Our university team plays in a league for small humanoid robots and needs a new soccer-playing humanoid robot. The present players are worn out, and the team will build and repair the new ones itself.

1. Quantity: three robots a year. This is a premium product: playing a whole match matters more than the price.
2. Form: a human layout with two legs, two arms, a trunk and sensors at the head. Height standing upright: 600 mm at most.
3. Mass ready to play: 2.9 kg.
4. It walks in any direction, turns on the spot, looks round for the ball and kicks a 26 g ball with either foot. It carries nothing.
5. It falls from standing, forwards, backwards and sideways, several times in a match. It must get up by itself, with computer and cameras unharmed.
6. It plays 0.4 hours on one charge, at a mean draw of 33 W. The battery is changed without tools. Our chargers are for 14.8 V lithium packs.
7. It carries our handheld computer, 122 x 72 x 15 mm, which has its own cell and a 5 V charger. The operator uses its touch screen from behind the robot, and it is charged in place. Its two cameras look ahead and behind; one is a card in the computer's top slot.
8. One switch, in easy reach of a handler, makes every joint go dead.
9. Use is indoors, dry, on carpet, at room temperature.
10. A failed joint drive is replaced at the venue with hand tools, from a small stock of spares.

## Design

**What the match asks of the joints**

I size the joints for 3.35 kg, or 33 N, in case the mass target slips. The hard cases are standing on one leg, rising from a squat, and falling.

- Ankle pitch: with the weight over the tip of the sole, 74 mm ahead, 33 N x 0.074 m = 2.4 N m.
- Ankle roll: over the sole's side edge, 33 x 0.051 = 1.7 N m.
- Knee: on one leg, bent 90° with the shank leaning 45°, the knee is 122 sin 45° - 18 cos 45° = 74 mm ahead of the ankle, so 2.4 N m.
- Hip roll: 33 x 0.050 = 1.65 N m.
- Hip pitch: about 1.5 kg of trunk and arms, bowed level with its centre some 125 mm out, is 1.8 N m.
- Hip yaw: scrubbing a planted sole, at friction 0.8 and 45 mm mean radius, takes 1.2 N m.
- Trunk pitch: about 0.9 N m. Trunk yaw sees less in play.
- Shoulder: a level arm of about 0.25 kg, centred 80 mm out, is 0.2 N m. The elbow lifts only a thin blade.

**Twenty axes and no neck**

Each leg needs six axes to place its foot freely, and each arm three. To look round, a neck is the obvious choice. But the chest's top is at 514 mm, and a servo there, 36 mm high over its horn, would leave about 50 mm for cameras and their guard. Instead the trunk yaws 60° each way and bows 70° forward, which also helps in getting up. That makes 20 axes.

**One strong servo, single or in pairs**

Motors with belts would save some mass, but three robots a year do not repay their development. Bought bus servos contain motor, gears, sensor and driver. The strong type holds 3.6 N m and turns at 460°/s unloaded; the arms use a 1.0 N m type in the same case.

I keep lasting loads below half of the holding torque, 1.8 N m. Hip roll and hip pitch would use nearly all of that, with nothing left for landing a step. A larger servo there would be a third spare, so two strong ones work back to back on each of these axes and hold just over 7 N m. The knee and ankle exceed 1.8 N m only briefly. There are 18 strong servos and 6 light ones.

**Keeping bending off the servo shafts**

At knee, ankle, trunk pitch and shoulder roll, the horn drives one cheek and a 5 x 10 x 4 mm ball bearing carries the other. Its pin goes in from outside after the link is in place, and the bearing floats on it, so the second cheek puts no end load on the shaft. Shoulder pitch and elbow carry little in play and rely on the servo's own bearing.

The three yaw axes have no second cheek, and the servo's own bearing would take all the tilt. A four-point thin-section bearing, 25.4 x 34.9 x 4.8 mm, takes it instead. Both rings stand 0.25 mm proud of their seats. Even with the bearing's width tolerance of 0.127 mm, cap and washer still clamp the rings. Shims from 0.3 to 0.91 mm take up the gap to the horn.

**Legs cut from tube**

Bent sheet is the cheap alternative. A three-sided section of the shank's size, 44 x 41 x 1.7 mm, has a torsion constant of about 200 mm⁴; the closed tube has about 118,000. Windows cost the tube part of this, but it still wins for legs that twist on a planted foot.

So thigh, shank, upper arm and chest are milled from 6061 tube, and the forks, yokes, pelvis and foot brackets from channel. This needs no moulds or dies, only drilling jigs. The flat plates that join the servos are cut by laser from 5052. Soles, forearms, front guard and waist carrier are 7075, which springs further before it takes a set.

The knee axis lies 15 mm behind the thigh's centre line and the ankle 18 mm ahead of the knee, so the leg can fold 135°.

**Falling over**

Two hoops of 5 mm nylon stand round the cameras, more than 12 mm beyond the rear lens. Aluminium hoops of the same shape would be some 25 times stiffer, and would pass on about five times the force for the same energy. I estimate 400 N and 4 mm of give for each nylon hoop. Printed PA12 shells over foam cover the chest, and foam covers the battery tray and lines the arm sleeves. The toe plates are spring strip, so a kick into the floor bends them and they should come back.

A side fall puts an estimated 30 N m through the waist. Half of it passes each way along the fork's floor, 30 mm wide and 5 mm thick: 15,000 / (30 x 5² / 6) = 120 MPa, and about 150 through the screw holes, against 240 for 6061. The ring of the waist carrier below it would come close to those 240 MPa. It is therefore 7075, which yields at about 460 and leaves room for mass still to be added.

**Power, leads and the stop**

Four cells of 1,300 mAh hold 19.2 Wh when full, or 0.58 h at 33 W. But the servos take 16 V at most, so the pack is charged to 16 V instead of 16.8 V and gives roughly a sixth less, about 0.49 h. Cells of 910 mAh would save some 40 g, but last only 0.34 h. All servos stalled draw 18 x 1.2 + 6 x 0.6 = 25.2 A; the pack gives 39 A, behind a 25 A fuse.

A leg's eight servos can draw 9.6 A, too much for one chain of 3 A plugs. A heavier lead therefore runs to each hip and is spliced there into four, with two servos on each. Leads run mostly inside the lattices, with slack at the joints that they cross.

The switch beside the right hoop turns off the transistors that feed servos and logic. They are two sets of three in series, each set with its own gate drive and switch pole: a single set that failed closed would keep the joints live until the battery plug was pulled. A voltage monitor turns one set off at 12.8 V to protect the cells.

**Computer and cameras**

The computer stands upright on the chest's back in a sheet cradle, held by a strap and by a cross bar between the hoops, which passes above the screen. A socket in the chest's top leads to its charging contacts. The card camera looks back from its top slot, and the front camera has its own leaning holder.

**Building and mending**

Ankle, shank, thigh and hip are built as units and joined upwards into a leg. The legs go onto the pelvis, then the chest, shells, arms and battery. To free a yaw servo, the fork or yoke above it, the washer and the bearing cap come off; hub and bearing then lift out and uncover its screws. The pack lifts out of its tray when the trunk bows, once its strap and plug are undone.

**Check against the brief**

1. Three a year: met, without moulds or dies. Price: not costed.
2. Height: met, 598 mm to the hoops' tops.
3. Mass: missed. I estimate 3.35 kg, 16 % over. The servos alone are 1,536 g. A quarter of the rest would have to go; would the team take 3.35 kg, plus what point 5 adds?
4. Walking, turning, looking and kicking: the torques suffice on paper, but those sums leave out the motors' heat. That, over 0.4 h of play, and the movements themselves are to be tested.
5. Falls and getting up: missed in a hard side fall, as below; otherwise to be tested. At full reach of 261 mm an arm pushes with only 1.0 / 0.261 = 3.8 N, so legs and trunk must do the lifting. Weak spots:
   - At the trunk pitch axis the small bearing with its pin, and the servo's horn opposite, may each see 30 / 0.043 = 700 N. I expect damage there and keep spares. This axis needs a larger bearing and pin, and a bearing beside the horn, all carried by the chest frame, not by the servo's plastic case, and sized well above the estimated 700 N; they add mass.
   - A stalled hip yaw on a planted foot brings the shank to an estimated 220 MPa of 240. That is too close for an estimate: its posts must be worked out with their window corners, and widened if they fall short.
   - The waist's thin-section bearing takes the 30 N m of a side fall too. I have yet to compare that with its static moment rating; if it is too low, a larger bearing must go in.
6. Run time: met on paper, about 0.49 h with a new pack. The 0.4 h take 910 x 0.4 / 0.34 = 1,070 mAh; the other 230 of the 1,300 mAh, 18 %, are the reserve for ageing, and in case more than the rough sixth is lost at 16 V. Tool-free change: met. 14.8 V: open. Can the team's chargers be set to stop at 16 V? If they stop only at 16.8 V, the servos would get too much, and other chargers are needed.
7. Computer: met. It fits and charges in place, and both cameras are carried. Seen squarely from behind, the whole screen is free. The cross bar passes 3 mm above it, as level with the foam pads it would cross the picture. The back shell's notch is 64 mm wide for the screen's 55; one of 45 mm, ending 13 mm right of the middle, would hide about 14 x 31 mm of the lower right corner.
8. Stop: met; the switch is within reach beside the right hoop, 524 mm up, and either set of transistors cuts the current by itself. A failed set doesn't show, so each is tested alone before a match day: with a freshly charged pack plugged in and the switch off, a clip joins the two tabs of one switch pole, then those of the other, and no servo's lamp may flash. There are no brakes, so the robot collapses.
9. Indoor use: dry rooms need no seals, and there are none. The grip of the unlined aluminium soles on carpet is to be tested; if they slip, they need a lining, 1.5 mm thick at most to stay within 600 mm.
10. Drive change: two servo types and hand tools, so met on paper. The leg's splice is glued to the rear hip roll servo and must be prised off first. The time that a change takes is to be tested.

**Next steps**

1. Work out and draw the trunk pitch bearings of point 5; the model that follows lacks them. Work out the shank and the waist's bearing as well.
2. Hold the model's release for all of these and the team's answers on mass and chargers.

design.py (build123d, millimetres) builds the pieces and their assembly, and ends with product, the parts list, where each made piece names the folder of its shop programs. Its other words: bodies: what moves as one, the first standing still; joins: how the copies of a body hold; joints: a tree, each at 0 in the pose drawn; cables: drawn only; order: each copy with the way it comes from, and how far; show: about six seconds of the product at work; yearly: how many are made in a year; spec: the ratings, loads, sizes and flows of such a product; drives: what moves each axis; tools: tool points with their payload; balances: it walks, flies, swims or balances. Part 1 of 4:

FILE: design.py
"""Soccer-playing humanoid, 598 mm tall: 20 axes, 24 bus servos, a skeleton of milled aluminium tube.

Every link has its own frame with x to the robot's right, y forward and z up when it stands upright.
Sizes of limbs are those of the right side; the left side is its mirror image.
"""

import math
from collections import defaultdict, namedtuple

from build123d import *


X, Y, Z = Vector(1, 0, 0), Vector(0, 1, 0), Vector(0, 0, 1)
SIDES = {"left": -1, "right": 1}
LOW = (Align.CENTER, Align.CENTER, Align.MIN)
HIGH = (Align.CENTER, Align.CENTER, Align.MAX)

# Fasteners and lattices; every screw in metal is set with threadlocker
M2, M25, M3 = 2.0, 2.5, 3.0
M2_FREE, M25_FREE, M3_FREE = 2.2, 2.7, 3.2
SCREW_HEADS = {  # diameter, height, key
    ("ISO4762", M2): (3.8, 2, 1.5), ("ISO7380", M25): (4.7, 1.4, 1.5), ("ISO7380", M3): (5.7, 1.65, 2),
    ("ISO10642", M2): (4.48, 0, 1.3),
}
SINK = 2.24  # a countersink's diameter over its screw's
TIGHT, SLIP = 0.01, 0.02  # a bearing ring's light press and its sliding fit
GRIP = 0.02  # interference of the plugs and of the camera card
LEAD_IN, MOUTH_LEAD, TIP_LEAD = 0.3, 0.5, 0.8  # chamfer of seats and spigots, of a tube's mouth, and inside a cheek's tip
SHIM = 0.61
SKIM, SEAT_PLAY, SERVO_PLAY = SHIM / 2, 0.1, 0.2  # milled off the inside of an extruded wall; play of a carrier and a servo there
SEAT_R = 5.0  # where the long end mill runs out of a seat
STRUT, CORNER, WEB_R = 3.5, 2.0, 2.5
PLATE, THIN_SHEET, THICK_SHEET = 1.52, 1.21, 2.28
SOLE_T, FOREARM_T, HOOP_T, GUARD_T = 1.9, THICK_SHEET, 5.0, 1.9

# Servo, about the middle of its case on the output axis
HALF = 15.5
TAIL, NOSE = 11.5, 34.5
HORN_D, HORN_H, HORN_DISC, HORN_PCD = 22.0, 5.0, 3.5, 16.0  # Dynamixel horn: 8 x M2 on a 16 mm circle
HORN_FACE = HALF + HORN_H
HORN_WAY = HORN_D + 1
HORN_EYE = 6.0
NEAR, FAR, LUG, FLANK = 6.0, 30.0, 12.5, 7.5  # M2 holes in the faces (LUG) and in the sides (FLANK)
LUG_DEPTH = 5.5  # the M3 thread in its back is taken to be a metal insert
LUGS = [(u, v) for v in (NEAR, FAR) for u in (-LUG, LUG)]
FLANKS = [(u, v) for v in (NEAR, FAR) for u in (-FLANK, FLANK)]
HORN_TAPS = [(HORN_PCD / 2 * math.cos(a), HORN_PCD / 2 * math.sin(a)) for a in map(math.radians, range(0, 360, 45))]
HORN_HOLES = HORN_TAPS[1::2]
PANEL_HALF, PANEL_ENDS, PANEL_GROOVE, PANEL_RIM = 10.0, (13.0, 27.0), 1.0, 2.0  # the rim round the label's recess, beside the horn
NOSE_BLEND, NOSE_R = 10.0, 2.0  # the rounded edge between the nose's lugs
SOCKET_ALONG, SOCKET_BACK = 18.0, 10.5
PLUG_L, PLUG_W, PLUG_IN, PLUG_OUT = 12.4, 4.4, 6.0, 0.5  # four poles at 2.5 mm
BOOT_H, BOOT_REACH = 2.3, 13.5  # an ankle plug's boot, over the plug and toward the servo's nose

# Bearings: MF105 flanged idler, and KAA10XL0 four-point thin section, which bears the tilting of a leg by itself
IDLER_BORE, IDLER_D, IDLER_W, IDLER_RIM_D, IDLER_RIM = 5.0, 10.0, 4.0, 11.6, 0.8
IDLER_RACE_D, IDLER_BALL, IDLER_PLAY = 6.6, 1.2, 0.05
PIN_FLOAT = 0.5  # between an idler and the head of its screw
YAW_BORE, YAW_D, YAW_W, YAW_Z = 25.4, 34.924, 4.762, 5.3  # YAW_Z: its underside, over the servo's face
YAW_TOP, PROUD = YAW_Z + YAW_W, 0.25  # its width is +0/-0.127, so both rings always stand proud of their seats and take the clamping
CARRIER_H, CARRIER_FLOOR, CARRIER_R, CARRIER_POCKET = YAW_TOP - PROUD, 2.0, 19.0, 32.5
CAP_T, CAP_EAR, CAP_TAP, CAP_SCREWS = 1.9, 6.0, 5.0, [(x, y) for x in (-11.5, 11.5) for y in (-16.5, 16.5)]
HUB_D, HUB_LOW, HUB_WASHER, HUB_LIP, HUB_BORE, HUB_RECESS, SPACER_D = 28.0, 4.3, 2.66, 0.8, 12.0, HORN_D + 0.1, 24.0
YAW_STACK = YAW_TOP + HUB_WASHER  # from a yaw servo's face to the fork that it turns

# Stock: wide channel for foot, yoke and pelvis; narrow section for shank and forks; square section for arm and chest
WIDE, WIDE_WALL = 76.2, 2.1
NARROW, WALL = 44.45, 1.7
SQUARE, ARM_WALL, CHEST_WALL = 34.925, 1.6, 2.1

# Foot, about the roll axis under the pitch axis
ROLL_Z = 30.7
SOLE_TOP = SOLE_T - ROLL_Z
SOLE_HALF, HEEL_Y, TIP_Y = 51.0, -63.0, 74.0
SOLE_CELLS = [
    [(7, -4), (17, -57), (34, -49), (44, -33)],
    [(7, -4), (44, -33), (46, -26), (46, 10), (7, 6)],
    [(7, 6), (46, 10), (46, 52), (38, 52), (7, 14)],
    [(0, 26), (17, 26), (38, 52), (0, 52)],
]
FOOT_BOLTS = [(-9, -44), (9, -44), (-5, 12), (5, 12)]
FOOT_HALF, FOOT_STOCK, FOOT_EYE = 19.0, 41.275, 8.0
TOE_Y, TOE_LEAN, TOE_H, TOE_HALF = 55.0, 35.0, 41.0, 53.0
TOE_T, TOE_R, TOE_ROOT = 0.61, 2.5, 6.0
TOE_FOOT, TOE_FOOT_HALF, TOE_SCREWS = 18.0, 47.0, [(x, 14) for x in (-34, 0, 34)]  # its flange on the sole
NUT_STRIP_W, NUT_STRIP_T = 6.0, 2.66
CORD_D, CORD_EYE, CORD_Z, CORD_HITCH = 2.0, (45.0, 30.0), -97.0, 4.0  # its eye, across and up the toe plate; its hitch, in the shank

# Ankle block, about the pitch axis
ANKLE_RISE = NOSE - TAIL
ANKLE_HOLES = [(u, -v) for u, v in LUGS] + [(u - 2 * HALF, v - ANKLE_RISE) for u, v in FLANKS[:3]]
IDLER_PLATE_T = 3.42
IDLER_PLATE_HOLES = [(u, -v) for u, v in FLANKS]

# Shank, about the knee axis
SHANK, SHANK_DEEP, SHANK_REAR, SHANK_TOP = 122.0, 41.275, -6.0, 21.0
SHANK_FRONT = SHANK_REAR + SHANK_DEEP
# The rear posts keep their angle section below the shank's last bar and taper out above the ankle's screw heads.
POST_TAPER_TOP, POST_TAPER_END, POST_BLEND_R, POST_ROOT_R = -80.0, -94.0, 8.0, 5.0
ANKLE_Y = 18.0
KNEE_TIE, KNEE_TIE_LEAN = (18.0, 3.0, 18.0), 36.0  # on the ankle's lead
CHEEK_R = HORN_D / 2

# Thigh and yoke, about the hip pitch axis
THIGH, THIGH_W, THIGH_DEEP, KNEE_Y = 127.0, 60.325, 50.8, -15.0
YOKE_DROP, YOKE_HALF, YOKE_STOCK = 40.0, 20.0, 53.975
YAW_FACE = -YOKE_DROP - WIDE_WALL - YAW_STACK
THIGH_TOP = YAW_FACE + CARRIER_H
THIGH_SCREW_X, CARRIER_TAP = 23.0, 6.0
KNEE_SPACER = (THIGH_W - NARROW) / 2 - HORN_H
KNEE_SERVO_X = HALF - (NARROW / 2 - WALL)
HORN_PLAY = NARROW / 2 - WALL - HORN_FACE  # a servo's middle, off the middle of the narrow fork on its horn
IDLER_INSET = IDLER_W - IDLER_RIM  # how far an idler bearing reaches in from its cheek's outer face
PIN_GAPS = {  # between an idler and the link that carries its pin
    "Idler pin": NARROW - WALL - HORN_FACE - HALF - IDLER_INSET,
    "Knee pin": (THIGH_W - NARROW) / 2 - IDLER_INSET,
    "Foot pin": WIDE - WIDE_WALL - HORN_FACE - 3 * HALF - IDLER_PLATE_T - IDLER_INSET,
}

# Hip block, about the roll axis; the two pairs of servos lie back to back
HIP_X, HIP_DROP = 50.0, 24.0
HIP_FRONT_HOLES = LUGS + [(2 * HALF + u, v - HIP_DROP) for u, v in FLANKS] + [(u, -HIP_DROP - v) for u, v in FLANKS[:3]]
HIP_REAR_HOLES = LUGS[2:] + [(2 * HALF + u, v - HIP_DROP) for u, v in FLANKS[2:]] + [(u, -HIP_DROP - v) for u, v in FLANKS[2:]]
HIP_SIDE_HOLES = FLANKS[:2] + [(u - 2 * HALF, -v) for u, v in FLANKS] + [(u, -HIP_DROP - v) for u, v in LUGS]
HIP_ANGLE_HOLES, HIP_ANGLE_Z = [(2 * HALF + u, v - HIP_DROP) for u, v in FLANKS[:2]], NEAR - HIP_DROP
HIP_ANGLE_LEG, HIP_ANGLE_HALF, HIP_ANGLE_STEP = 42.0, 5.0, -20.4
SPLICE, SPLICE_Y, SPLICE_NECK, SPLICE_PITCH = (14.0, 14.0, 7.0), -31.0, 3.0, 3.2  # on the tail of the rear roll servo

# Pelvis, about the middle between the roll axes
PELVIS_STOCK, PELVIS_HALF, PELVIS_WEB = 47.625, HIP_X + CHEEK_R, 13.0
PELVIS_FRONT, PELVIS_REAR = HORN_FACE + WIDE_WALL, HORN_FACE + WIDE_WALL - WIDE
WAIST_Y, PELVIS_TOP = -25.0, 24.5
PELVIS_SCREW_XS, WAIST_PAD = (14.0, 7.0), 3.0  # the waist carrier's screws, behind and in front, and the metal beside them
WAIST_FACE = PELVIS_TOP - CARRIER_H
PELVIS_RAIL, LOOP_TIE_X = 11.0, -25.0  # the battery wires' tie sits on the rear wall's top rail
PELVIS_BOTTOM = PELVIS_TOP - PELVIS_STOCK
CELL_W, CELL_T, CELL_H, WRAP_T, PACK_Z, PACK_LEAD_X = 34.0, 8.6, 60.0, 1.1, -48.0, 31.0
PACK_T, PACK_H = 2 * (CELL_T + WRAP_T), CELL_H + 2 * WRAP_T
TRAY_HALF, TRAY_TOP, TRAY_LOW, TRAY_EAR, TRAY_LIP_HALF, TRAY_LIP = 35.0, 19.5, -44.0, 48.0, 30.0, 17.7
STRAP_X, STRAP_W, STRAP_T = -9.0, 12.0, 0.8
TRAY_T, PACK_AIR = PLATE, 2.7  # the tray takes a blow round the pack, which stays clear of the pelvis
TRAY_BACK = PELVIS_REAR - PACK_AIR - PACK_T
PACK_PLUG_X, PACK_Y, PACK_TOP = 10.0, TRAY_BACK + PACK_T / 2, PACK_Z + PACK_H
PLUG_PAD = (24.0, 12.0, 3.0)
TRAY_NOTCH, TRAY_NOTCH_DEEP = (-11.0, 10.0), 5.0
TRAY_SCREWS = [(x, z) for x in (-43.5, 43.5) for z in (-17, 15)]
TRAY_EAR_LOW = -23.0
BEND_R = 1.6
PAD_T, PAD_FLAT, PAD_R = 6.0, 40.0, 80.0
PAD_Y = TRAY_BACK - TRAY_T
PAD_WING = [(0, 19), (22, 22), (44, 21), (60, 9), (68, -15), (70, -40), (68, -59), (58, -71), (36, -71), (0, -63)]  # along the curve, and up
PAD_ARCH = -55.0
TIE_W, TIE_T, TIE_Z, TIE_TOP = 2.5, 1.0, 13.0, (21.0, 23.5)  # a cable tie over each hip; its top at the pad and at the frame
TIE_HEAD = (4.5, 4.5, 3.5)
FLAP_HALF, FLAP_T, FLAP_Z = 36.0, 3.0, (-21.0, 19.0)
STAPLE_W, STAPLE_WIRE, STAPLE_CLINCH, STAPLE_AT = 13.0, 0.6, 4.0, (-4.0, 9.0)
GUARD_SCREWS, GUARD_SPACER = [(-22, 17), (22, 17), (0, -16)], 6.0  # the screws end flush with the wall's inside, clear of the hips
GUARD_FACE = PELVIS_FRONT + GUARD_SPACER + GUARD_T

# Forks of shoulders and waist, each about its hinge
FORK_REACH, FORK_HALF, FORK_STOCK = 25.0, 12.0, 38.1
FORK_BASE = FORK_REACH + WALL
HEAVY, HEAVY_WALL, HEAVY_STOCK = 50.8, 5.0, 41.275  # the waist's channel
WAIST_REACH, WAIST_FORK_HALF, WAIST_CHEEK = 23.2, 15.0, 3.0
WAIST_BASE = WAIST_REACH + HEAVY_WALL
WAIST_FACES = (HORN_FACE + WAIST_CHEEK, -HORN_PLAY - NARROW / 2)  # the outsides of its cheeks, at the horn and at the idler
WAIST_Z = WAIST_FACE + YAW_STACK + WAIST_BASE

# Chest, about the trunk pitch axis
CHEST_STOCK, CHEST_LOW, CHEST_HALF, CHEST_FOOT = 146.05, -14.0, 78.0, 18.0
CHEST_TOP = CHEST_LOW + CHEST_STOCK
CHEST_FLARE = [(CHEST_FOOT, 20, 10), (30, 38, 10), (52.5, 83, 4)]  # the slanting edge above the waist
BRACE_FOOT, BRACE_LEAN, BRACE_HOLES = (25.5, 38.0), 27.0, (0.0, 28.0, 46.0)  # a shear web's lowest screw, lean, and screws along it
BRACE_T, BRACE_W, BRACE_CHORD, BRACE_RUNG = 4.8, SQUARE - 2 * CHEST_WALL - SEAT_PLAY / 2, 4.5, 6.0
LEAD_TIE_BACK = 7.5  # the battery wires' tie, behind the middle of the left web
CHARGE_AT = (-28.5, 9.5)  # the computer's charging socket, in the chest's top
CHARGE_BUSH, CHARGE_PITCH, CHARGE_NUT = 8.0, 0.75, (10.0, 2.0)  # its thread, and its nut's flats and height
CHARGE_TOP, CHARGE_RIM, CHARGE_DEEP, CHARGE_TAB, CHARGE_POLES = 5.5, (10.0, 2.0), 8.0, 4.0, 4.0
BARREL_BORE, BARREL_PIN, BARREL_DEEP = 5.7, 2.0, 9.5  # for a 5.5 x 2.1 DC plug
SHOULDER_SERVO_X, SHOULDER_Z = 65.5, 118.0
SHOULDER_X = SHOULDER_SERVO_X + HORN_FACE + FORK_BASE
SHOULDER_HOLES = [(SHOULDER_SERVO_X + u, SHOULDER_Z - v) for u, v in FLANKS]
BOARD_T, BOARD_R, STANDOFF, SPACER = 1.6, 2.0, 7.0, 5.0
POWER_W, POWER_H, POWER_Z, POWER_HOLES = 62.0, 58.0, 72.0, [(x, z) for x in (-27, 27) for z in (-18, 18)]
SENSOR_W, SENSOR_D, SENSOR_HOLES = 46.0, 28.0, [(x, y) for x in (-19, 19) for y in (-9, 9)]
GYROS = [((-6, -10), 0), ((11, -2), 90)]
BUS_SOCKETS = {"left arm": (15, -24), "trunk": (0, -24), "right arm": (-15, -24)}
POWER_SOCKETS = {"left leg": ((17.6, 5.5), 90), "right leg": ((-17.6, 5.5), 270)}  # place of the pins and turn; they face out
POWER_PITCH, POWER_REACH, POWER_SOCKET_H = 3.96, 21.0, 8.5  # JST VH, side entry, with its plug in
MAIN_FUSE, BATTERY_PADS, BATTERY_PITCH = (0, -7), (16, -10.5), 7.2
POWER_RIBBON, SENSOR_RIBBON, SWITCH_SOCKET = (0, 25), (-5, 10), (-26, -8.5)
SOCKET_H, RIBBON_SOCKET_H, RIBBON_PITCH = PLUG_IN + 0.5, 8.0, 2.0  # JST PH, with its plug in
CARD_W, CARD_H, CARD_Z, CARD_HOLES = 86.0, 54.0, 101.0, [(x, z) for x in (-38, 38) for z in (-22, 22)]
CARD_SOCKETS = {"Serial socket": (-8, -21), "Ribbon socket": (8, -21), "Input socket": (25, -21)}  # on its front
PDA_W, PDA_T, PDA_H, PDA_Z = 72.0, 15.0, 122.0, 46.0
PDA_SOCKETS = {  # mouth, way out and width of each keyed socket, from the middle of the computer's lower back edge
    "Sync plug": ((0, -PDA_T / 2, 0), -Z, 18.0), "Camera plug": ((19, 0, PDA_H - 14), Y, 10.0), "Camera supply plug": ((-28, 0, PDA_H - 14), Y, 7.0),
}
PDA_SOCKET_T, PDA_PLUG_IN, PDA_PLUG_OUT = 4.0, 2.0, 5.0
CUSHION, CUSHION_FREE, CUSHION_X, CUSHION_Z = 2.5, 3.0, (12.0, 34.0), (118.0, 129.0)  # foam behind the computer, squeezed and as cut
PDA_STRAP_W, PDA_STRAP_TOP = 20.0, 160.0
SCREEN_W, SCREEN_H, SCREEN_Z = 55.0, 73.0, 70.5
PDA_Y = -SQUARE / 2 - THIN_SHEET - CUSHION  # the computer's back
SLOT_W, SLOT_T, SLOT_DEEP, SLOT_Y = 42.8, 3.3, 30.0, 4.5  # CompactFlash type I
CRADLE_HALF, CRADLE_LOW, CRADLE_SIDE, CRADLE_SIDE_Z = 36.3, 48.0, 14.0, (66.0, 130.0)
CRADLE_HOOK_X, CRADLE_HOOK, CRADLE_FLARE, FLARE_ANGLE = (11.0, 23.0), 7.0, 6.0, 30.0
CRADLE_CELLS = [[(-20, 54), (20, 54), (20, 86), (-20, 86)], [(-30, 96), (30, 96), (30, 119), (-30, 119)]]
BAR_D = 4.0
HOOP_X, HOOP_TOP, HOOP_PITCH = 50.0, 216.0, 26.0
BAR, BAR_TAP = (PDA_Y - PDA_T - BAR_D / 2, 158.0), 7.0  # above the screen
ANGLE, ANGLE_WALL, ANGLE_L, ANGLE_PITCH, ANGLE_HOLE = 12.7, 3.175, 34.0, 18.0, 8.0
HOLDER_Y, HOLDER_FOOT, HOLDER_KNEE, HOLDER_HEAD, HOLDER_TILT = 2.0, -14.0, 48.0, 34.0, 25.0
HOLDER_HALF, HOLDER_NECK, HOLDER_STEP, HOLDER_EYE = 25.5, 17.0, 36.0, 19.0
CAMERA_SCREW_X = 9.0
SWITCH_CUT, SWITCH_RIM, SWITCH_DEEP, SWITCH_TAB, SWITCH_POLES = (19.2, 13.0), (21.0, 15.0), 12.5, 7.5, 7.0  # snap-in rocker, 21 x 15
SWITCH_X, SWITCH_Y, SWITCH_Z, SWITCH_PANEL = 16.0, 30.0, 2.0, (28.5, 18.0)  # from the right hoop's screws
REAR_EYE, REAR_TILT = (-5.0, -12.5, 26.0), 46.0
SHELL_T, SHELL_GAP, SHELL_SEAT, SHELL_CUT_Z, SHELL_CUT_Y = 1.5, 3.0, 31.3, 80.0, 27.0
SHELL_BOSS_D, SHELL_RIB_T, SHELL_RIB = 9.0, 3.5, [(48, 122), (65, 122), (58, 88), (42, 50), (36, 50), (46, 95)]
BACK_ROWS = [(17, 40, 43), (50, 54, 44), (88, 67, 44), (124, 69, 44)]  # height, half width, depth
FRONT_ROWS = [(10, 30, 37), (45, 48, 43.5), (85, 66, 47), (132, 77, 42)]
BACK_NOTCH = [(32, 111, 3), (32, 78, 5), (-32, 78, 5), (-32, 111, 3)]
BACK_FOAM_T, BACK_FOAM_Y, BACK_FOAM_FLAT, BACK_FOAM_R = 3.0, -42.2, 35.0, 62.0
BACK_FOAM_WING = [(0, 111.7), (18, 116), (18, 92), (9, 68), (0, 52)]  # along the curve, and up
FRONT_FOAM_T, FRONT_FOAM_Y, FRONT_FOAM_Z, FRONT_FOAM_FLAT, FRONT_FOAM_R = 6.0, 45.1, 87.0, 5.0, 250.0
FRONT_FOAM_WING = [(0, 27), (21, 22), (21, -22), (0, -27)]  # along the curve, and across
RIB_T = 10.0
BACK_RIB, FRONT_RIB = (FAR, 18.0, -42.1, -41.9), (POWER_Z - 18, 31.0, 43.3, 40.2)  # height, half width, depth at middle and ends

# Arm, about the shoulder roll axis
UPPER_ARM, FOREARM, ARM_END = 116.0, 145.0, 2.0
ARM_PLAY = SQUARE / 2 - ARM_WALL - HALF  # on each side of a servo in the raw tube; its screws draw it against the wall under its horn
SLEEVE_R, SLEEVE_T, SLEEVE_Z = 33.0, 1.0, (-120.0, 12.0)
SLEEVE_GAP = (28.0, 52.0)  # half the opening toward the chest, in degrees, at the elbow and at the shoulder
SLIT, SLIT_TOP = (39.0, 54.0), -76.0
STRAP_Z, STRAP_CHORD = -64.0, 25.3  # a strap across the opening draws the sleeve onto the frame
FACING_T, FACING_INSET = 2.0, 2.0  # the foam under the whole skin; it ends so many degrees short of the opening
LINING_R = SLEEVE_R - SLEEVE_T - FACING_T
LINING_T, LINING_BANDS = 8.0, [(-72, -45, 138), (-45, -12, 124), (-12, 11, 40)]  # from, to, half the wrap in degrees
LINING_WINDOW, LINING_WINDOW_HALF = (-23.0, 4.0), 30.0  # for the lead of the roll servo

# Leads
BUS_D, LEG_D = 2.2, 3.8  # thin-wall PTFE: two cores of 0.35 mm2 (to a leg, 1.25 mm2) and two of 0.08
WIRE_D, CORE_D, RIBBON_T = 2.8, 1.5, 1.2  # single wires of 2.5 and 0.25 mm2 (to the switch, pairs of 0.08), and flat cable
SLEEVED_D, SLEEVED_STOPS = 3.1, 5  # a wire in shrink tube, and the points of its way that this covers
BUS_FINISH, ORANGE, RED, BLACK, PALE = "#3a302a rubber", "#d88a28 rubber", "#e0481e rubber", "black rubber", "#d8d6d0 rubber"

POSE = {
    "trunk yaw": 6, "trunk pitch": -4,
    "left hip roll": -14, "left hip pitch": 2, "left hip yaw": -10, "left knee": 2, "left ankle pitch": 9, "left ankle roll": 13,
    "right hip roll": 19, "right hip pitch": 54, "right hip yaw": 5, "right knee": 12, "right ankle pitch": -22, "right ankle roll": -10,
    "left shoulder pitch": 89, "left shoulder roll": 2, "left elbow": 19,
    "right shoulder pitch": -55, "right shoulder roll": 2, "right elbow": 55,
}

Hinge = namedtuple("Hinge", "name on moves at way limits torque speed")
AXES = [
    Hinge("trunk yaw", "pelvis", "waist", (0, WAIST_Y, WAIST_Z), Z, (-60, 60), 3.6, 460),
    Hinge("trunk pitch", "waist", "chest", (0, 0, 0), -X, (-30, 70), 3.6, 460),
]
for n, s in SIDES.items():
    AXES += [
        Hinge(f"{n} hip roll", "pelvis", f"{n} hip", (s * HIP_X, SKIM, 0), Y * -s, (-20, 45), 7.3, 460),
        Hinge(f"{n} hip pitch", f"{n} hip", f"{n} yoke", (s * (HALF - SKIM), 0, -HIP_DROP), X, (-30, 110), 7.3, 460),
        Hinge(f"{n} hip yaw", f"{n} yoke", f"{n} thigh", (0, 0, 0), Z * -s, (-45, 45), 3.6, 460),
        Hinge(f"{n} knee", f"{n} thigh", f"{n} shank", (0, KNEE_Y, -THIGH), -X, (0, 135), 3.6, 460),
        Hinge(f"{n} ankle pitch", f"{n} shank", f"{n} ankle", (-s * HORN_PLAY, ANKLE_Y, -SHANK), X, (-65, 65), 3.6, 460),
        Hinge(f"{n} ankle roll", f"{n} ankle", f"{n} foot", (0, 0, -ANKLE_RISE), Y * -s, (-35, 35), 3.6, 460),
        Hinge(f"{n} shoulder pitch", "chest", f"{n} shoulder", (s * SHOULDER_X, 0, SHOULDER_Z), X, (-150, 150), 1.0, 400),
        Hinge(f"{n} shoulder roll", f"{n} shoulder", f"{n} arm", (0, HORN_PLAY - ARM_PLAY, 0), Y * -s, (0, 120), 1.0, 400),
        Hinge(f"{n} elbow", f"{n} arm", f"{n} forearm", (0, 0, -UPPER_ARM), X, (0, 130), 1.0, 400),
    ]


# Sketches that several pieces use

def anticlockwise(points):
    area = sum(a[0] * b[1] - b[0] * a[1] for a, b in zip(points, [*points[1:], points[0]]))
    return list(points) if area > 0 else list(points)[::-1]


def mirrored(points):
    return [(-p[0], *p[1:]) for p in points]


def symmetric(half):
    """A whole outline from its right half."""
    return [*half, *mirrored([p for p in half[::-1] if p[0]])]


def outline(corners):
    """A polygon; a corner's third number is its radius."""
    with BuildSketch() as sketch:
        Polygon(*[c[:2] for c in anticlockwise(corners)], align=None)
        for c in corners:
            if len(c) > 2:
                fillet(sketch.vertices().sort_by_distance((c[0], c[1], 0))[0], c[2])
    return sketch.sketch


def windows(cells, strut=STRUT, r=CORNER, bosses=()):
    """The windows of a lattice; each cell is drawn along the middle of its struts, and bosses stay round screws."""
    with BuildSketch() as sketch:
        for cell in cells:
            with BuildSketch():
                Polygon(*anticlockwise(cell), align=None)
                if bosses:
                    add(discs(bosses, STRUT), mode=Mode.SUBTRACT)
                offset(amount=-strut / 2 - r)
                offset(amount=r)
    return sketch.sketch


def gap(x0, x1, y0, y1):
    """A milled opening between those edges."""
    return outline([(x, y, CORNER) for x, y in ((x0, y0), (x1, y0), (x1, y1), (x0, y1))])


def discs(spots, d):
    with BuildSketch() as sketch:
        with Locations(*spots):
            Circle(d / 2)
    return sketch.sketch


def tangent(point, centre, r, turn):
    """Where a line from the point touches the circle; turn is 1 or -1, for its two sides."""
    dx, dy = point[0] - centre[0], point[1] - centre[1]
    a = math.atan2(dy, dx) + turn * math.acos(r / math.hypot(dx, dy))
    return centre[0] + r * math.cos(a), centre[1] + r * math.sin(a)


def cheek(corners, centre, r):
    """An anticlockwise outline whose last and first corners are joined round a hinge's eye."""
    with BuildSketch() as sketch:
        add(outline([tangent(corners[0], centre, r, -1), *corners, tangent(corners[-1], centre, r, 1)]))
        with Locations(centre):
            Circle(r)
    return sketch.sketch


def fork_cheek(half, reach, wall, r=CHEEK_R):
    return cheek([(-half, -reach), (-half, -reach - wall), (half, -reach - wall), (half, -reach)], (0, 0), r)


def around(kept):
    """The waste round an outline."""
    with BuildSketch() as sketch:
        Rectangle(400, 400)
        add(kept, mode=Mode.SUBTRACT)
    return sketch.sketch


def horn_pattern(centre=(0, 0), eye=HORN_EYE):
    """Four screw holes round an eye, which is a bearing seat or a way to the horn's centre screw."""
    with BuildSketch() as sketch:
        with Locations(centre):
            Circle(eye / 2)
            with Locations(*HORN_HOLES):
                Circle(M2_FREE / 2)
    return sketch.sketch


def strip(middle, t, r):
    """The section of a bent sheet along its middle line; r is the inside radius."""
    with BuildSketch() as sketch:
        with BuildLine():
            FilletPolyline(*middle, radius=r + t / 2)
        trace(line_width=t)
    return sketch.sketch


def side_wall(x):
    return Plane.YZ.offset(x)


def cross_wall(y):
    return Plane.XZ.offset(-y)


def floor_wall(z):
    return Plane.XY.offset(z)


def pierce(plane, way, depth, *sketches):
    """Cuts the sketches from the plane into the piece that is being built."""
    for sketch in sketches:
        extrude(plane * sketch, amount=depth, dir=way, mode=Mode.SUBTRACT)


def lead_in(point, way, d):
    """Chamfers the mouth of a seat that is entered against way."""
    with Locations(Plane(point, z_dir=way)):
        Cone(d / 2 - LEAD_IN, d / 2, LEAD_IN, align=HIGH, mode=Mode.SUBTRACT)


Seat = namedtuple("Seat", "mouth length width r depth lead")
Tip = namedtuple("Tip", "at out inward")


def mill_seats(seats):
    """Each lies between extruded walls, with a chamfer at its mouth and a shoulder at its depth."""
    for mouth, length, width, r, depth, lead in seats:
        with BuildSketch(mouth) as plan:
            RectangleRounded(length, width, r)
        if depth:
            extrude(plan.sketch, amount=-depth, mode=Mode.SUBTRACT)
        if lead:
            with BuildSketch(mouth.reverse()) as rim:
                RectangleRounded(length + 2 * lead, width + 2 * lead, r + lead)
            extrude(rim.sketch, amount=lead, taper=45, mode=Mode.SUBTRACT)


def bevel_tips(tips):
    """Leads a horn in between two cheeks; each tip is given on its cheek's inner face."""
    for at, out, inward in tips:
        wedge = outline([(-TIP_LEAD, 0), (1, 0), (1, -TIP_LEAD - 1)])
        extrude(Plane(at, x_dir=out, z_dir=out.cross(inward)) * wedge, amount=CHEEK_R / 2, both=True, mode=Mode.SUBTRACT)


def rolled_wing(edge, smooth, start, r, t):
    """A sheet that leaves the plane y = 0 at x = start and curves toward +y; edge runs along the curve and up."""
    sections = []
    for far in (r * 0.6, r + 2 * t):
        points = [(start + far * math.tan(s / (r + t / 2)), z) for s, z in edge]
        with BuildSketch(cross_wall(r - far)) as section:
            with BuildLine():
                Spline(points) if smooth else Polyline(points)
                Line(points[-1], points[0])
            make_face()
        sections.append(section.sketch)
    with BuildPart() as wing:
        loft(sections, ruled=True)
        with BuildSketch():
            with Locations((start, r)):
                Circle(r + t)
                Circle(r, mode=Mode.SUBTRACT)
        extrude(amount=200, both=True, mode=Mode.INTERSECT)
    return wing.part


def flat(shape, t, *cuts):
    """A flat piece on z = 0."""
    with BuildPart() as piece:
        extrude(shape, amount=t)
        pierce(Plane.XY, Z, t, *cuts)
    return piece.part


def countersink(plane, spots, screw, free, depth):
    with Locations(plane), Locations(*spots):
        CounterSinkHole(free / 2, SINK * screw / 2, depth, counter_sink_angle=90)


# Foot and ankle

TOE_BOLTS = [(x, TOE_Y + y) for x, y in TOE_SCREWS]
TOE_PLANE = Plane(origin=(0, 0, TOE_T / 2), x_dir=X, z_dir=(0, -math.cos(math.radians(TOE_LEAN)), math.sin(math.radians(TOE_LEAN))))
FOOT_TIPS = [Tip((0, PELVIS_REAR + WIDE_WALL, CHEEK_R), Z, Y), Tip((0, HORN_FACE, FOOT_EYE), Z, -Y)]


def make_sole():
    with BuildPart() as sole:
        extrude(outline(symmetric([(SOLE_HALF, HEEL_Y, 38), (SOLE_HALF, TIP_Y, 14)])), amount=SOLE_T)
        pierce(Plane.XY, Z, SOLE_T, windows(SOLE_CELLS + [mirrored(c) for c in SOLE_CELLS], 2 * STRUT))
        underside = Plane(origin=(0, 0, 0), x_dir=-X, z_dir=-Z)
        countersink(underside, FOOT_BOLTS + TOE_BOLTS, M2, M2_FREE, SOLE_T)
    return sole.part


def make_nut_strip():
    """Takes the toe plate's three screws under the leaning blade, where no spanner reaches"""
    with BuildSketch() as strip_shape:
        SlotCenterPoint(TOE_SCREWS[1], TOE_SCREWS[2], NUT_STRIP_W)
    return flat(strip_shape.sketch, NUT_STRIP_T, discs(TOE_SCREWS, M2))


def make_toe_plate():
    """The kicking blade and its flange on the sole are one leaf spring, which gives in a missed kick and comes back"""
    t = TOE_T
    top = TOE_PLANE.from_local_coords((0, TOE_ROOT, 0))
    blade = outline(symmetric([(TOE_FOOT_HALF, TOE_ROOT), (TOE_HALF, TOE_H, 4)]))
    with BuildPart() as plate:
        extrude(Plane.YZ * strip([(TOE_FOOT, t / 2), (0, t / 2), (top.Y, top.Z)], t, TOE_R), amount=TOE_FOOT_HALF, both=True)
        fillet(plate.edges().filter_by(Axis.Z).group_by(Axis.Y)[-1], 9)
        extrude(TOE_PLANE * blade, amount=t / 2, both=True)
        pierce(Plane.XY, Z, t, discs(TOE_SCREWS, M2_FREE))
        pierce(TOE_PLANE.offset(t / 2), -TOE_PLANE.z_dir, t, discs(symmetric([CORD_EYE]), CORD_D + 1))  # one for each foot
    return plate.part


def channel(length, front, width, base, height, wall):
    """A length of channel along x with its legs up, added to the piece that is being built."""
    rear, top = front - width, base + height
    section = [(rear, base), (front, base), (front, top), (front - wall, top), (front - wall, base + wall), (rear + wall, base + wall),
               (rear + wall, top), (rear, top)]
    extrude(Plane.YZ * outline(section), amount=length / 2, both=True)


def make_foot_bracket():
    rear, front, reach = PELVIS_REAR, PELVIS_FRONT, -SOLE_TOP - WIDE_WALL
    window = windows([[(-15, -25), (15, -25), (10.5, -11), (-10.5, -11)]])
    waist = [(FOOT_HALF, rear), (FOOT_HALF, rear + 5), (10, -16, 20), (10, 10, 8), (FOOT_HALF, front - 3), (FOOT_HALF, front)]
    with BuildPart() as bracket:
        channel(2 * FOOT_HALF, front, WIDE, SOLE_TOP, FOOT_STOCK, WIDE_WALL)
        pierce(cross_wall(rear), Y, WIDE_WALL, around(fork_cheek(FOOT_HALF, reach, WIDE_WALL)), window, horn_pattern())
        pierce(cross_wall(front), -Y, WIDE_WALL, around(fork_cheek(FOOT_HALF, reach, WIDE_WALL, FOOT_EYE)), window,
               discs([(0, 0)], IDLER_D - TIGHT))
        lead_in((0, front, 0), Y, IDLER_D - TIGHT + 2 * LEAD_IN)
        pierce(floor_wall(SOLE_TOP), Z, WIDE_WALL, around(outline(symmetric(waist))), discs(FOOT_BOLTS, M2_FREE), gap(-5.5, 5.5, -38, 5))
        bevel_tips(FOOT_TIPS)
    return bracket.part


def make_ankle_plate():
    """Joins the pitch servo's face to the roll servo's side; the sketch's x is the robot's y."""
    shape = outline([(16, -2.5, 2), (-16, -2.5, 2), (-16, -13.5, 2), (-25, -13.5, 2), (-35.5, 10.5, 2), (-42, 10.5, 3), (-42, -20, 3),
                     (-16, -33.5, 3), (16, -33.5, 3)])
    return flat(shape, PLATE, discs([(0, 0)], HORN_WAY), discs(ANKLE_HOLES, M2_FREE), windows([[(-13, -14), (13, -14), (10, -30), (-10, -30)]]))


def make_idler_plate():
    """Carries the ankle roll's idler on the front of the pitch servo"""
    half = [(11.5, -2, 3), (11.5, -10, 2), (6, -10, 2), (6, -26, 2), (11.5, -26, 2), (11.5, -34, 3)]
    with BuildPart() as plate:
        extrude(outline(symmetric(half)), amount=IDLER_PLATE_T)
        pierce(Plane.XY, Z, IDLER_PLATE_T, discs([(0, -ANKLE_RISE)], M3))
        countersink(floor_wall(IDLER_PLATE_T), IDLER_PLATE_HOLES, M2, M2_FREE, IDLER_PLATE_T)
    return plate.part


def make_horn_disc():
    """Spreads the screws' load over a cheek; it has the horn's eight holes."""
    return flat(discs([(0, 0)], HORN_D), THIN_SHEET, discs([(0, 0)], HORN_EYE), discs(HORN_TAPS, M2_FREE))


def make_pin(name):
    """Goes in through the idler once the link is in its fork, and an M3 screw clamps it; the idler floats on it"""
    top, r = PIN_GAPS[name] + IDLER_W + PIN_FLOAT, (IDLER_BORE - SLIP) / 2
    with BuildPart() as pin:
        revolve(Plane.XZ * outline([(M3_FREE / 2, 0), (r - LEAD_IN, 0), (r, LEAD_IN), (r, top), (M3_FREE / 2, top)]), Axis.Z)
    return pin.part


def make_idler_pin():
    return make_pin("Idler pin")


def make_knee_pin():
    return make_pin("Knee pin")


def make_foot_pin():
    return make_pin("Foot pin")


# Shank and thigh

def tube(width, depth, wall, y, z0, z1):
    """An upright length of rectangular tube, added to the piece that is being built."""
    with BuildSketch() as section:
        with Locations((0, y)):
            Rectangle(width, depth)
            Rectangle(width - 2 * wall, depth - 2 * wall, mode=Mode.SUBTRACT)
    extrude(floor_wall(z0) * section.sketch, amount=z1 - z0)


SHANK_TIPS = [Tip((s * (NARROW / 2 - WALL), ANKLE_Y, -SHANK - CHEEK_R), -Z, X * -s) for s in (-1, 1)]


def make_right_shank():
    """The diagonals of its two sides cross."""
    out, inner, ankle = NARROW / 2, NARROW / 2 - WALL, (ANKLE_Y, -SHANK)
    x, a, b = out - STRUT / 2, SHANK_REAR + STRUT / 2, SHANK_FRONT - STRUT / 2
    bar, rear_bar, side_bar, front_bar, foot = -20.5, -72, -86, -95, -112
    sides = [[(a, bar), (b, bar), (b, -52)], [(a, bar), (b, -52), (a, side_bar)], [(b, -52), (b, side_bar), (a, side_bar)],
             [(a, side_bar), (b, side_bar), (a, foot + 2)], [(b, side_bar), (b, foot + 2), (a, foot + 2)]]
    crossed = [[(a + b - u, v) for u, v in cell] for cell in sides[:3]] + sides[3:]
    horn_side = cheek([(SHANK_FRONT, foot), (SHANK_FRONT, SHANK_TOP), (1.5, SHANK_TOP, 4), (1.5, 0), (0, -HORN_WAY / 2),
                       (SHANK_REAR, -HORN_WAY / 2, 2), (SHANK_REAR, foot)], ankle, CHEEK_R)
    idler_side = cheek([(SHANK_FRONT, foot), (SHANK_FRONT, SHANK_TOP), (10, SHANK_TOP, 4), (SHANK_REAR, 4, 6), (SHANK_REAR, foot)], ankle, CHEEK_R)
    knee_cells = [[(8, 3), (b, SHANK_TOP - 2), (b, bar)], [(a, bar), (a, -4), (8, -2), (b - 4, bar)]]
    rear_opening = symmetric([(inner, -150), (inner, POST_TAPER_END, POST_BLEND_R), (out - STRUT, POST_TAPER_TOP, POST_BLEND_R),
                              (out - STRUT, rear_bar - STRUT / 2, POST_ROOT_R)])
    front_opening = symmetric([(inner, -150), (inner, front_bar - STRUT / 2, POST_ROOT_R)])
    with BuildPart() as shank:
        tube(NARROW, SHANK_DEEP, WALL, SHANK_REAR + SHANK_DEEP / 2, -SHANK - CHEEK_R, SHANK_TOP)
        pierce(side_wall(-out), X, WALL, around(horn_side), discs([(0, 0)], HORN_WAY), discs([(v, u) for u, v in LUGS], M2_FREE),
               windows(sides + [[(13, -11), (b - 1, -11), (b - 1, 11), (13, 11)]]), horn_pattern(ankle))
        pierce(side_wall(out), -X, WALL, around(idler_side), discs([(0, 0)], M3_FREE), windows(crossed + knee_cells),
               discs([ankle], IDLER_D - TIGHT))
        lead_in((out, *ankle), X, IDLER_D - TIGHT + 2 * LEAD_IN)
        pierce(cross_wall(SHANK_REAR), Y, WALL, gap(-inner, inner, bar + STRUT / 2, 40), outline(rear_opening),
               windows([[(-x, bar), (x, bar), (x, rear_bar)], [(-x, bar), (x, rear_bar), (-x, rear_bar)]]))
        pierce(cross_wall(SHANK_FRONT), -Y, WALL, gap(-inner, inner - CORNER, -HALF - 1, HALF + 1), outline(front_opening),
               windows([[(-x, bar + 2), (x, bar + 2), (x, -38), (-x, -38)], [(x, -38), (-x, -38), (-x, front_bar)],
                        [(x, -38), (-x, front_bar), (x, front_bar)]]))
        bevel_tips(SHANK_TIPS)
    return shank.part


def make_left_shank():
    with BuildPart() as shank:
        add(mirror(make_right_shank(), Plane.YZ, mode=Mode.PRIVATE))
    return shank.part


def make_knee_spacer():
    """Sits on the knee's horn and reaches across to the thigh's cheek."""
    with BuildPart() as spacer:
        Cylinder(SPACER_D / 2, KNEE_SPACER + HUB_LIP, align=LOW)
        pierce(Plane.XY, Z, HUB_LIP, discs([(0, 0)], HUB_RECESS))
        pierce(Plane.XY, Z, KNEE_SPACER + HUB_LIP, horn_pattern(eye=HUB_BORE))
    return spacer.part


THIGH_SCREWS = [(s * THIGH_SCREW_X, YAW_FACE + CARRIER_H / 2) for s in (-1, 1)]
KNEE_R = THIGH_DEEP / 2 + KNEE_Y
THIGH_SEAT = Seat(floor_wall(THIGH_TOP), 2 * (THIGH_SCREW_X + 3 + CORNER), THIGH_DEEP - 2 * (WALL - SKIM), CORNER, CARRIER_H, LEAD_IN)
THIGH_TIPS = [Tip((s * (THIGH_W / 2 - WALL), KNEE_Y, -THIGH - KNEE_R), -Z, X * -s) for s in (-1, 1)]


def make_thigh():
    """Both cheeks have the bearing seat and the horn's holes, so that one piece serves both legs."""
    out, deep, inner, knee = THIGH_W / 2, THIGH_DEEP / 2, THIGH_W / 2 - WALL, (KNEE_Y, -THIGH)
    x, y = out - STRUT / 2, deep - STRUT / 2
    top, band, rear_bar, front_bar, slot = THIGH_TOP - STRUT / 2, YAW_FACE + 1, -82, -99, HALF + 3
    sides = [[(-y, top), (y, top), (y, -67), (-y, rear_bar + 1)], [(-y, rear_bar - 1), (y, -69), (y, front_bar)],
             [(-y, rear_bar - 1), (y, front_bar), (-2, -118), (-y, -114)]]
    shape = cheek([(deep, front_bar - 5, 4), (deep, THIGH_TOP), (-deep, THIGH_TOP), (-deep, -THIGH + 15)], knee, KNEE_R)
    wing = [(-x, band), (0, band), (-x, rear_bar)]
    sill = YAW_FACE - 2 * HALF - 2.4
    slit = [(slot + STRUT / 2, band - 2), (x, band - 2), (x, sill), (slot + STRUT / 2, sill)]
    with BuildPart() as thigh:
        tube(THIGH_W, THIGH_DEEP, WALL, 0, -THIGH - KNEE_R, THIGH_TOP)
        for s in (-1, 1):
            pierce(side_wall(s * out), X * -s, WALL, around(shape), windows(sides), horn_pattern(knee, IDLER_D - TIGHT))
            lead_in((s * out, *knee), X * s, IDLER_D - TIGHT + 2 * LEAD_IN)
        pierce(cross_wall(-deep), Y, WALL, gap(-inner, inner, -160, rear_bar - STRUT / 2), discs(THIGH_SCREWS, M25_FREE),
               windows([wing, mirrored(wing), [(0, band), (-x, rear_bar), (x, rear_bar)]]))
        pierce(cross_wall(deep), -Y, WALL, gap(-inner, inner, -160, front_bar - STRUT / 2), discs(THIGH_SCREWS, M25_FREE),
               gap(-slot, slot, sill + STRUT / 2, 0),
               windows([slit, mirrored(slit), [(-x, sill), (x, sill), (x, front_bar), (-x, front_bar)]]))
        mill_seats([THIGH_SEAT])
        bevel_tips(THIGH_TIPS)
    return thigh.part


def webbed(*sketches):
    """One outline round those sketches, with a cutter's radius in its inside corners."""
    with BuildSketch() as sketch:
        add(sketches)
        offset(amount=WEB_R)
        offset(amount=-WEB_R)
    return sketch.sketch


def cap_plan():
    return webbed(discs([(0, 0)], 2 * CARRIER_R), discs(CAP_SCREWS, CAP_EAR))


def carrier(arms, shelf, ends, screw_xs):
    """A yaw servo hangs under it by its four lugs; the thin bearing slides into its top, and lifts out to free their screws"""
    plan = webbed(discs([(0, 0)], 2 * CARRIER_R), discs(CAP_SCREWS, CAP_EAR), *map(outline, arms))
    with BuildPart() as block:
        extrude(plan, amount=CARRIER_H)
        extrude(webbed(plan, shelf), amount=CARRIER_FLOOR)
        top = floor_wall(CARRIER_H)
        pierce(top, -Z, CARRIER_H - YAW_Z, discs([(0, 0)], YAW_D + SLIP))
        pierce(top, -Z, CARRIER_H - CARRIER_FLOOR, discs([(0, 0)], CARRIER_POCKET))
        pierce(top, -Z, CARRIER_H, discs([(0, 0)], HORN_WAY), discs(LUGS, M2_FREE))
        pierce(top, -Z, CAP_TAP, discs(CAP_SCREWS, M2))
        lead_in((0, 0, CARRIER_H), Z, YAW_D + SLIP + 2 * LEAD_IN)
        for y, x in zip(ends, screw_xs):
            pierce(cross_wall(y), Y * -math.copysign(1, y), CARRIER_TAP, discs([(s * x, CARRIER_H / 2) for s in (-1, 1)], M25))
    return block.part


CARRIER_REACH = SKIM - SEAT_PLAY / 2  # into the walls
THIGH_CARRIER_ENDS = (WALL - THIGH_DEEP / 2 - CARRIER_REACH, THIGH_DEEP / 2 - WALL + CARRIER_REACH)

WAIST_CARRIER_ENDS = (PELVIS_REAR + WIDE_WALL - WAIST_Y - CARRIER_REACH, HORN_FACE - WAIST_Y + CARRIER_REACH)


def make_thigh_carrier():
    end, x = THIGH_CARRIER_ENDS[1], THIGH_SCREW_X
    arm = [(13, 5), (x + 3, 14), (x + 3, end), (x - 3, end), (x - 3, 17), (9, 11)]
    shelf = outline(symmetric([(HALF, 5), (HALF, NOSE - 1, 3)]))
    return carrier([[(a * u, b * v) for u, v in arm] for a in (-1, 1) for b in (-1, 1)], shelf, THIGH_CARRIER_ENDS, (x, x))


def make_waist_carrier():
    """Two arms, wide apart, take the trunk's side moment to the rear wall; the spine passes between the swinging hips"""
    (rear, front), x, pad = WAIST_CARRIER_ENDS, PELVIS_SCREW_XS[0], PELVIS_SCREW_XS[1] + WAIST_PAD
    arm = [(x - WAIST_PAD, rear), (x + WAIST_PAD, rear), (CARRIER_R + 2, -2, 8), (x + WAIST_PAD, 7), (x - WAIST_PAD, 0)]
    spine = symmetric([(3, 0), (3, front - 8), (pad, front - 8), (pad, front)])
    shelf = outline(symmetric([(HALF, 5), (HALF, NOSE - 1, 3)]))
    return carrier([spine, arm, mirrored(arm)], shelf, WAIST_CARRIER_ENDS, PELVIS_SCREW_XS)


def make_yaw_hub():
    """Pressed into the thin bearing on the bench, and centred on the horn; z = 0 is the servo's face"""
    r, top, floor = (YAW_BORE + TIGHT) / 2, CARRIER_H, HORN_H + SHIM
    section = [(HUB_BORE / 2, floor), (HUB_RECESS / 2, floor), (HUB_RECESS / 2, HUB_LOW), (HUB_D / 2, HUB_LOW), (HUB_D / 2, YAW_Z), (r, YAW_Z),
               (r, top - LEAD_IN), (r - LEAD_IN, top), (HUB_BORE / 2, top)]
    with BuildPart() as hub:
        revolve(Plane.XZ * outline(section), Axis.Z)
        pierce(Plane.XY, Z, top, discs(HORN_HOLES, M2_FREE))
    return hub.part


def make_hub_washer():
    """Carries the fork; it bears on the inner ring alone, clear of the hub, and clamps it against the hub's flange"""
    return flat(discs([(0, 0)], HUB_D), HUB_WASHER, horn_pattern(eye=8))


def make_bearing_cap():
    """Bears on the outer ring alone, clear of the carrier; its screws are tightened crosswise to 0.15 N m"""
    with BuildPart() as cap:
        extrude(cap_plan(), amount=CAP_T)
        pierce(Plane.XY, Z, CAP_T, discs([(0, 0)], CARRIER_POCKET))
        countersink(floor_wall(CAP_T), CAP_SCREWS, M2, M2_FREE, CAP_T)
    return cap.part


def make_horn_shim():
    """Cut in every gauge from 0.3 to 0.91; the one that fills the measured gap keeps push and pull off the servo's shaft"""
    return flat(discs([(0, 0)], HORN_D - 0.4), SHIM, horn_pattern())


# Hip and pelvis

LANDS = WIDE - 2 * (WIDE_WALL - SKIM)  # between the milled faces that take a pair of horns and their shim
YOKE_SEAT = Seat(floor_wall(CHEEK_R), 2 * (YOKE_HALF + SEAT_R), LANDS, SEAT_R, CHEEK_R + HORN_WAY / 2, 0)
YOKE_TIPS = [Tip((0, s * LANDS / 2, CHEEK_R), Z, Y * -s) for s in (-1, 1)]


def make_hip_yoke():
    """Built with its hinge along y; its floor is wide and whole, as it takes both servos' torque to the hub."""
    base = -YOKE_DROP - WIDE_WALL
    flare = [(YOKE_HALF, base), (YOKE_HALF, -YOKE_DROP), (15, 8 - YOKE_DROP, 10)]
    with BuildPart() as yoke:
        channel(2 * YOKE_HALF, WIDE / 2, WIDE, base, YOKE_STOCK, WIDE_WALL)
        for s in (-1, 1):
            pierce(cross_wall(s * WIDE / 2), Y * -s, WIDE_WALL, around(cheek(mirrored(flare)[::-1] + flare, (0, 0), CHEEK_R)), horn_pattern(),
                   windows([[(-12.5, 5 - YOKE_DROP), (12.5, 5 - YOKE_DROP), (10, -12), (-10, -12)]]))
        pierce(floor_wall(base), Z, WIDE_WALL, horn_pattern())
        mill_seats([YOKE_SEAT])
        bevel_tips(YOKE_TIPS)
    return yoke.part


def make_hip_front_plate():
    """Holds the front roll servo and both pitch servos together"""
    shape = outline([(15.5, 33, 3), (-15.5, 33, 3), (-15.5, -8, 4), (-11, -20, 4), (-11, -57.5, 3), (-4, -57.5, 3), (3, -33.5, 2), (11, -33.5, 3),
                     (16, -21.5, 2), (42, -21.5, 3), (42, 9.5, 3), (15.5, 9.5, 2)])
    cells = [[(-11, 14), (11, 14), (11, 30), (-11, 30)], [(14.5, -15.5), (39, -15.5), (39, 3.5), (14.5, 3.5)],
             [(-10, -13), (10, -13), (10, -28), (-10, -28)]]
    return flat(shape, PLATE, discs([(0, 0)], HORN_WAY), discs(HIP_FRONT_HOLES, M2_FREE), windows(cells, 3))


def make_hip_rear_plate():
    """Reaches round the rear roll servo"""
    shape = outline([(15.3, 32.8, 2.7), (-15.3, 32.8, 2.7), (-15.3, 27, 2.7), (8, 26, 2), (20, 9.5, 2), (20, 2.5, 2), (35, 2.5, 2), (35, -14.5, 2),
                     (20, -14.5, 2), (20, -33, 4), (15, -50.5, 2), (-11, -50.5, 3), (-11, -57.5, 3),
                     (20, -57.5, 4), (28, -26, 4), (42, -21.5, 3), (42, 9.5, 3), (29, 11, 4)])
    return flat(shape, PLATE, discs(HIP_REAR_HOLES + HIP_ANGLE_HOLES, M2_FREE))


HIP_ANGLE_FLANK = [(u - 2 * HALF, -v - HIP_ANGLE_Z) for u, v in FLANKS]


def make_hip_angle():
    """Ties the rear roll servo's outer flank to the rear plate and the outer pitch servo; z = 0 is its middle"""
    t, end = PLATE, HIP_ANGLE_LEG
    x, y = HALF + t / 2, -HALF - PLATE - t / 2
    with BuildPart() as angle:
        extrude(strip([(x, HIP_ANGLE_STEP), (x, y), (end, y)], t, BEND_R), amount=HIP_ANGLE_HALF, both=True)
        extrude(side_wall(HALF) * gap(-end, HIP_ANGLE_STEP, -HALF, HALF), amount=t)
        pierce(side_wall(HALF), X, t, discs(HIP_ANGLE_FLANK, M2_FREE), gap(-38, -28, -8, 8))
        pierce(cross_wall(y + t / 2), -Y, t, discs([(u, 0) for u, _ in HIP_ANGLE_HOLES], M2_FREE))
    return angle.part


def make_hip_side_plate():
    """Ties the rear roll servo's inner flank to the block; the sketch's x is the robot's y"""
    shape = outline([(11, 9.5, 3), (-11, 9.5, 3), (-24, -2.5, 4), (-42, -2.5, 3), (-42, -33.5, 3), (-22, -33.5, 3), (-16, -57.5, 3), (16, -57.5, 3),
                     (16, -14, 4)])
    cells = [[(-39, -8), (-15, -8), (-15, -28), (-39, -28)], [(-11, -38), (11, -38), (11, -54), (-11, -54)],
             [(-10, 3), (10, 3), (10, -10), (-10, -10)]]
    return flat(shape, PLATE, discs([(0, -HIP_DROP)], HORN_WAY), discs(HIP_SIDE_HOLES, M2_FREE), windows(cells, 3))


REAR_SCREWS, FRONT_SCREWS = (symmetric([(x, WAIST_FACE + CARRIER_H / 2)]) for x in PELVIS_SCREW_XS)
PELVIS_SEATS = [
    Seat(Plane((0, -HALF, PELVIS_TOP), X, Z), 2 * (PELVIS_SCREW_XS[0] + WAIST_PAD + SEAT_R), LANDS, SEAT_R, CARRIER_H, LEAD_IN),
    *[Seat(Plane((s * HIP_X, -HALF, PELVIS_TOP), X, Z), HORN_WAY + 2 * SEAT_R, LANDS, SEAT_R, PELVIS_TOP + HORN_WAY / 2, 0) for s in (-1, 1)],
]
PELVIS_TIPS = [Tip((s * PELVIS_HALF, v * LANDS / 2 - HALF, 0), X * s, Y * -v) for s in (-1, 1) for v in (-1, 1)]


def make_pelvis_frame():
    """Its legs carry the four roll horns; the front one is arched over the swinging yokes"""
    low, top, horns = PELVIS_BOTTOM, PELVIS_TOP, [(s * HIP_X, 0) for s in (-1, 1)]
    front = cheek([(28, top, 10), (0, top), (0, low), (PELVIS_WEB, low), (PELVIS_WEB, 6, 6), (33, 6, 6)], horns[1], CHEEK_R)
    rear = cheek([(TRAY_EAR, top, 4), (0, top), (0, low), (TRAY_EAR, low, 4)], horns[1], CHEEK_R)
    rail = top - PELVIS_RAIL + STRUT / 2
    rear_cells = [[(0, rail), (0, -19), (37, -19)], [(0, rail), (37, -19), (37, rail)]]
    with BuildSketch() as front_wall:
        add(front)
        mirror(about=Plane.YZ)
    with BuildSketch() as rear_wall:
        add(rear)
        mirror(about=Plane.YZ)
    web = gap(PELVIS_WEB, 90, PELVIS_REAR + WIDE_WALL, 40), gap(-90, -PELVIS_WEB, PELVIS_REAR + WIDE_WALL, 40)
    with BuildPart() as frame:
        channel(2 * PELVIS_HALF, PELVIS_FRONT, WIDE, low, PELVIS_STOCK, WIDE_WALL)
        pierce(cross_wall(PELVIS_FRONT), -Y, WIDE_WALL, around(front_wall.sketch), *map(horn_pattern, horns), discs(FRONT_SCREWS, M25_FREE),
               discs(GUARD_SCREWS, M2),
               windows([[(-10, 15), (10, 15), (10, -11), (-10, -11)]]))
        pierce(cross_wall(PELVIS_REAR), Y, WIDE_WALL, around(rear_wall.sketch), *map(horn_pattern, horns), discs(REAR_SCREWS, M25_FREE),
               discs(TRAY_SCREWS, M2),
               discs([(s * HIP_X, TIE_Z) for s in (-1, 1)], M3_FREE), windows(rear_cells + [mirrored(c) for c in rear_cells]))
        pierce(floor_wall(low), Z, WIDE_WALL, *web, gap(-8, 8, -44, -18), gap(-8, 8, -13, 13))
        mill_seats(PELVIS_SEATS)
        bevel_tips(PELVIS_TIPS)
    return frame.part


def make_battery_tray():
    """A closed hat section that shields the cells, with a lip under them; the pack lifts out when the trunk bows"""
    t = TRAY_T
    x, back, ear = TRAY_HALF + BEND_R / 2 + t / 2, TRAY_BACK - t / 2, PELVIS_REAR - t / 2
    with BuildPart() as tray:
        extrude(floor_wall(TRAY_LOW) * strip(mirrored([(TRAY_EAR, ear), (x, ear), (x, back)]) + [(x, back), (x, ear), (TRAY_EAR, ear)], t, BEND_R),
                amount=TRAY_TOP - TRAY_LOW)
        pierce(side_wall(-60), X, 120, *[outline([(PELVIS_REAR - TRAY_NOTCH_DEEP, z0), (0, z0), (0, z1), (PELVIS_REAR - TRAY_NOTCH_DEEP, z1)])
                                         for z0, z1 in (TRAY_NOTCH, (TRAY_LOW, TRAY_EAR_LOW))])
        extrude(Plane.YZ * strip([(back, TRAY_LOW), (back, PACK_Z - t / 2), (back + TRAY_LIP, PACK_Z - t / 2)], t, BEND_R),
                amount=TRAY_LIP_HALF, both=True)
        pierce(cross_wall(PELVIS_REAR), -Y, t, discs(TRAY_SCREWS, M2_FREE + 0.3))
        slot = [(STRAP_X + u * (STRAP_W / 2 + 1), PACK_TOP + v, 0.5) for u, v in ((-1, 0), (1, 0), (1, 2), (-1, 2))]
        pierce(cross_wall(TRAY_BACK), -Y, t, outline(slot))
    return tray.part


def make_plug_pad():
    """Keeps the battery plug off the cells"""
    length, width, t = PLUG_PAD
    return flat(gap(-length / 2, length / 2, -width / 2, width / 2), t)


def make_pelvis_pad():
    """Closed-cell foam, flat on the battery tray and curved forward round each hip."""
    turn = math.asin((HIP_X - PAD_FLAT) / (PAD_R + PAD_T / 2))
    slit = Plane(origin=(PAD_FLAT, PAD_Y + PAD_R, TIE_Z), x_dir=(math.cos(turn), math.sin(turn), 0), z_dir=(math.sin(turn), -math.cos(turn), 0))
    with BuildPart() as pad:
        add(Pos(0, PAD_Y, 0) * rolled_wing(PAD_WING, True, PAD_FLAT, PAD_R, PAD_T))
        pierce(slit, slit.z_dir, 2 * PAD_R, discs([(0, 0)], TIE_W + 2))
        mirror(about=Plane.YZ)
        extrude(cross_wall(PAD_Y) * pad_middle(), amount=PAD_T)
    return pad.part


def pad_middle():
    return outline(symmetric([(0, PAD_ARCH, 60), (PAD_FLAT, PAD_WING[-1][1]), (PAD_FLAT, PAD_WING[0][1])]))


def make_pad_flap():
    return flat(outline(symmetric([(FLAP_HALF, FLAP_Z[0], 2), (FLAP_HALF, FLAP_Z[1], 2)])), FLAP_T)


def make_front_guard():
    """Shields the hip servos from the front."""
    half = [(0, -45, 10), (11, -40, 8), (14, 12, 6), (35, 14, 10), (51, -12, 20), (101, -4, 6), (95, 15, 16), (52, 28, 30), (0, 21, 60)]
    return flat(outline(symmetric(half)), GUARD_T, discs(GUARD_SCREWS, M2_FREE))


FORK_TIPS = [Tip((0, s * (NARROW / 2 - WALL), CHEEK_R), Z, Y * -s) for s in (-1, 1)]


def make_fork():
    """For both shoulders; built with its hinge along y: horn in front, idler behind."""
    with BuildPart() as piece:
        channel(2 * FORK_HALF, NARROW / 2, NARROW, -FORK_BASE, FORK_STOCK, WALL)
        for s, eye in ((1, horn_pattern()), (-1, discs([(0, 0)], IDLER_D - TIGHT))):
            pierce(cross_wall(s * NARROW / 2), Y * -s, WALL, around(fork_cheek(FORK_HALF, FORK_REACH, WALL)), gap(-7.5, 7.5, -21.5, -12.5), eye)
        lead_in((0, -NARROW / 2, 0), -Y, IDLER_D - TIGHT + 2 * LEAD_IN)
        pierce(floor_wall(-FORK_BASE), Z, WALL, horn_pattern())
        bevel_tips(FORK_TIPS)
    return piece.part
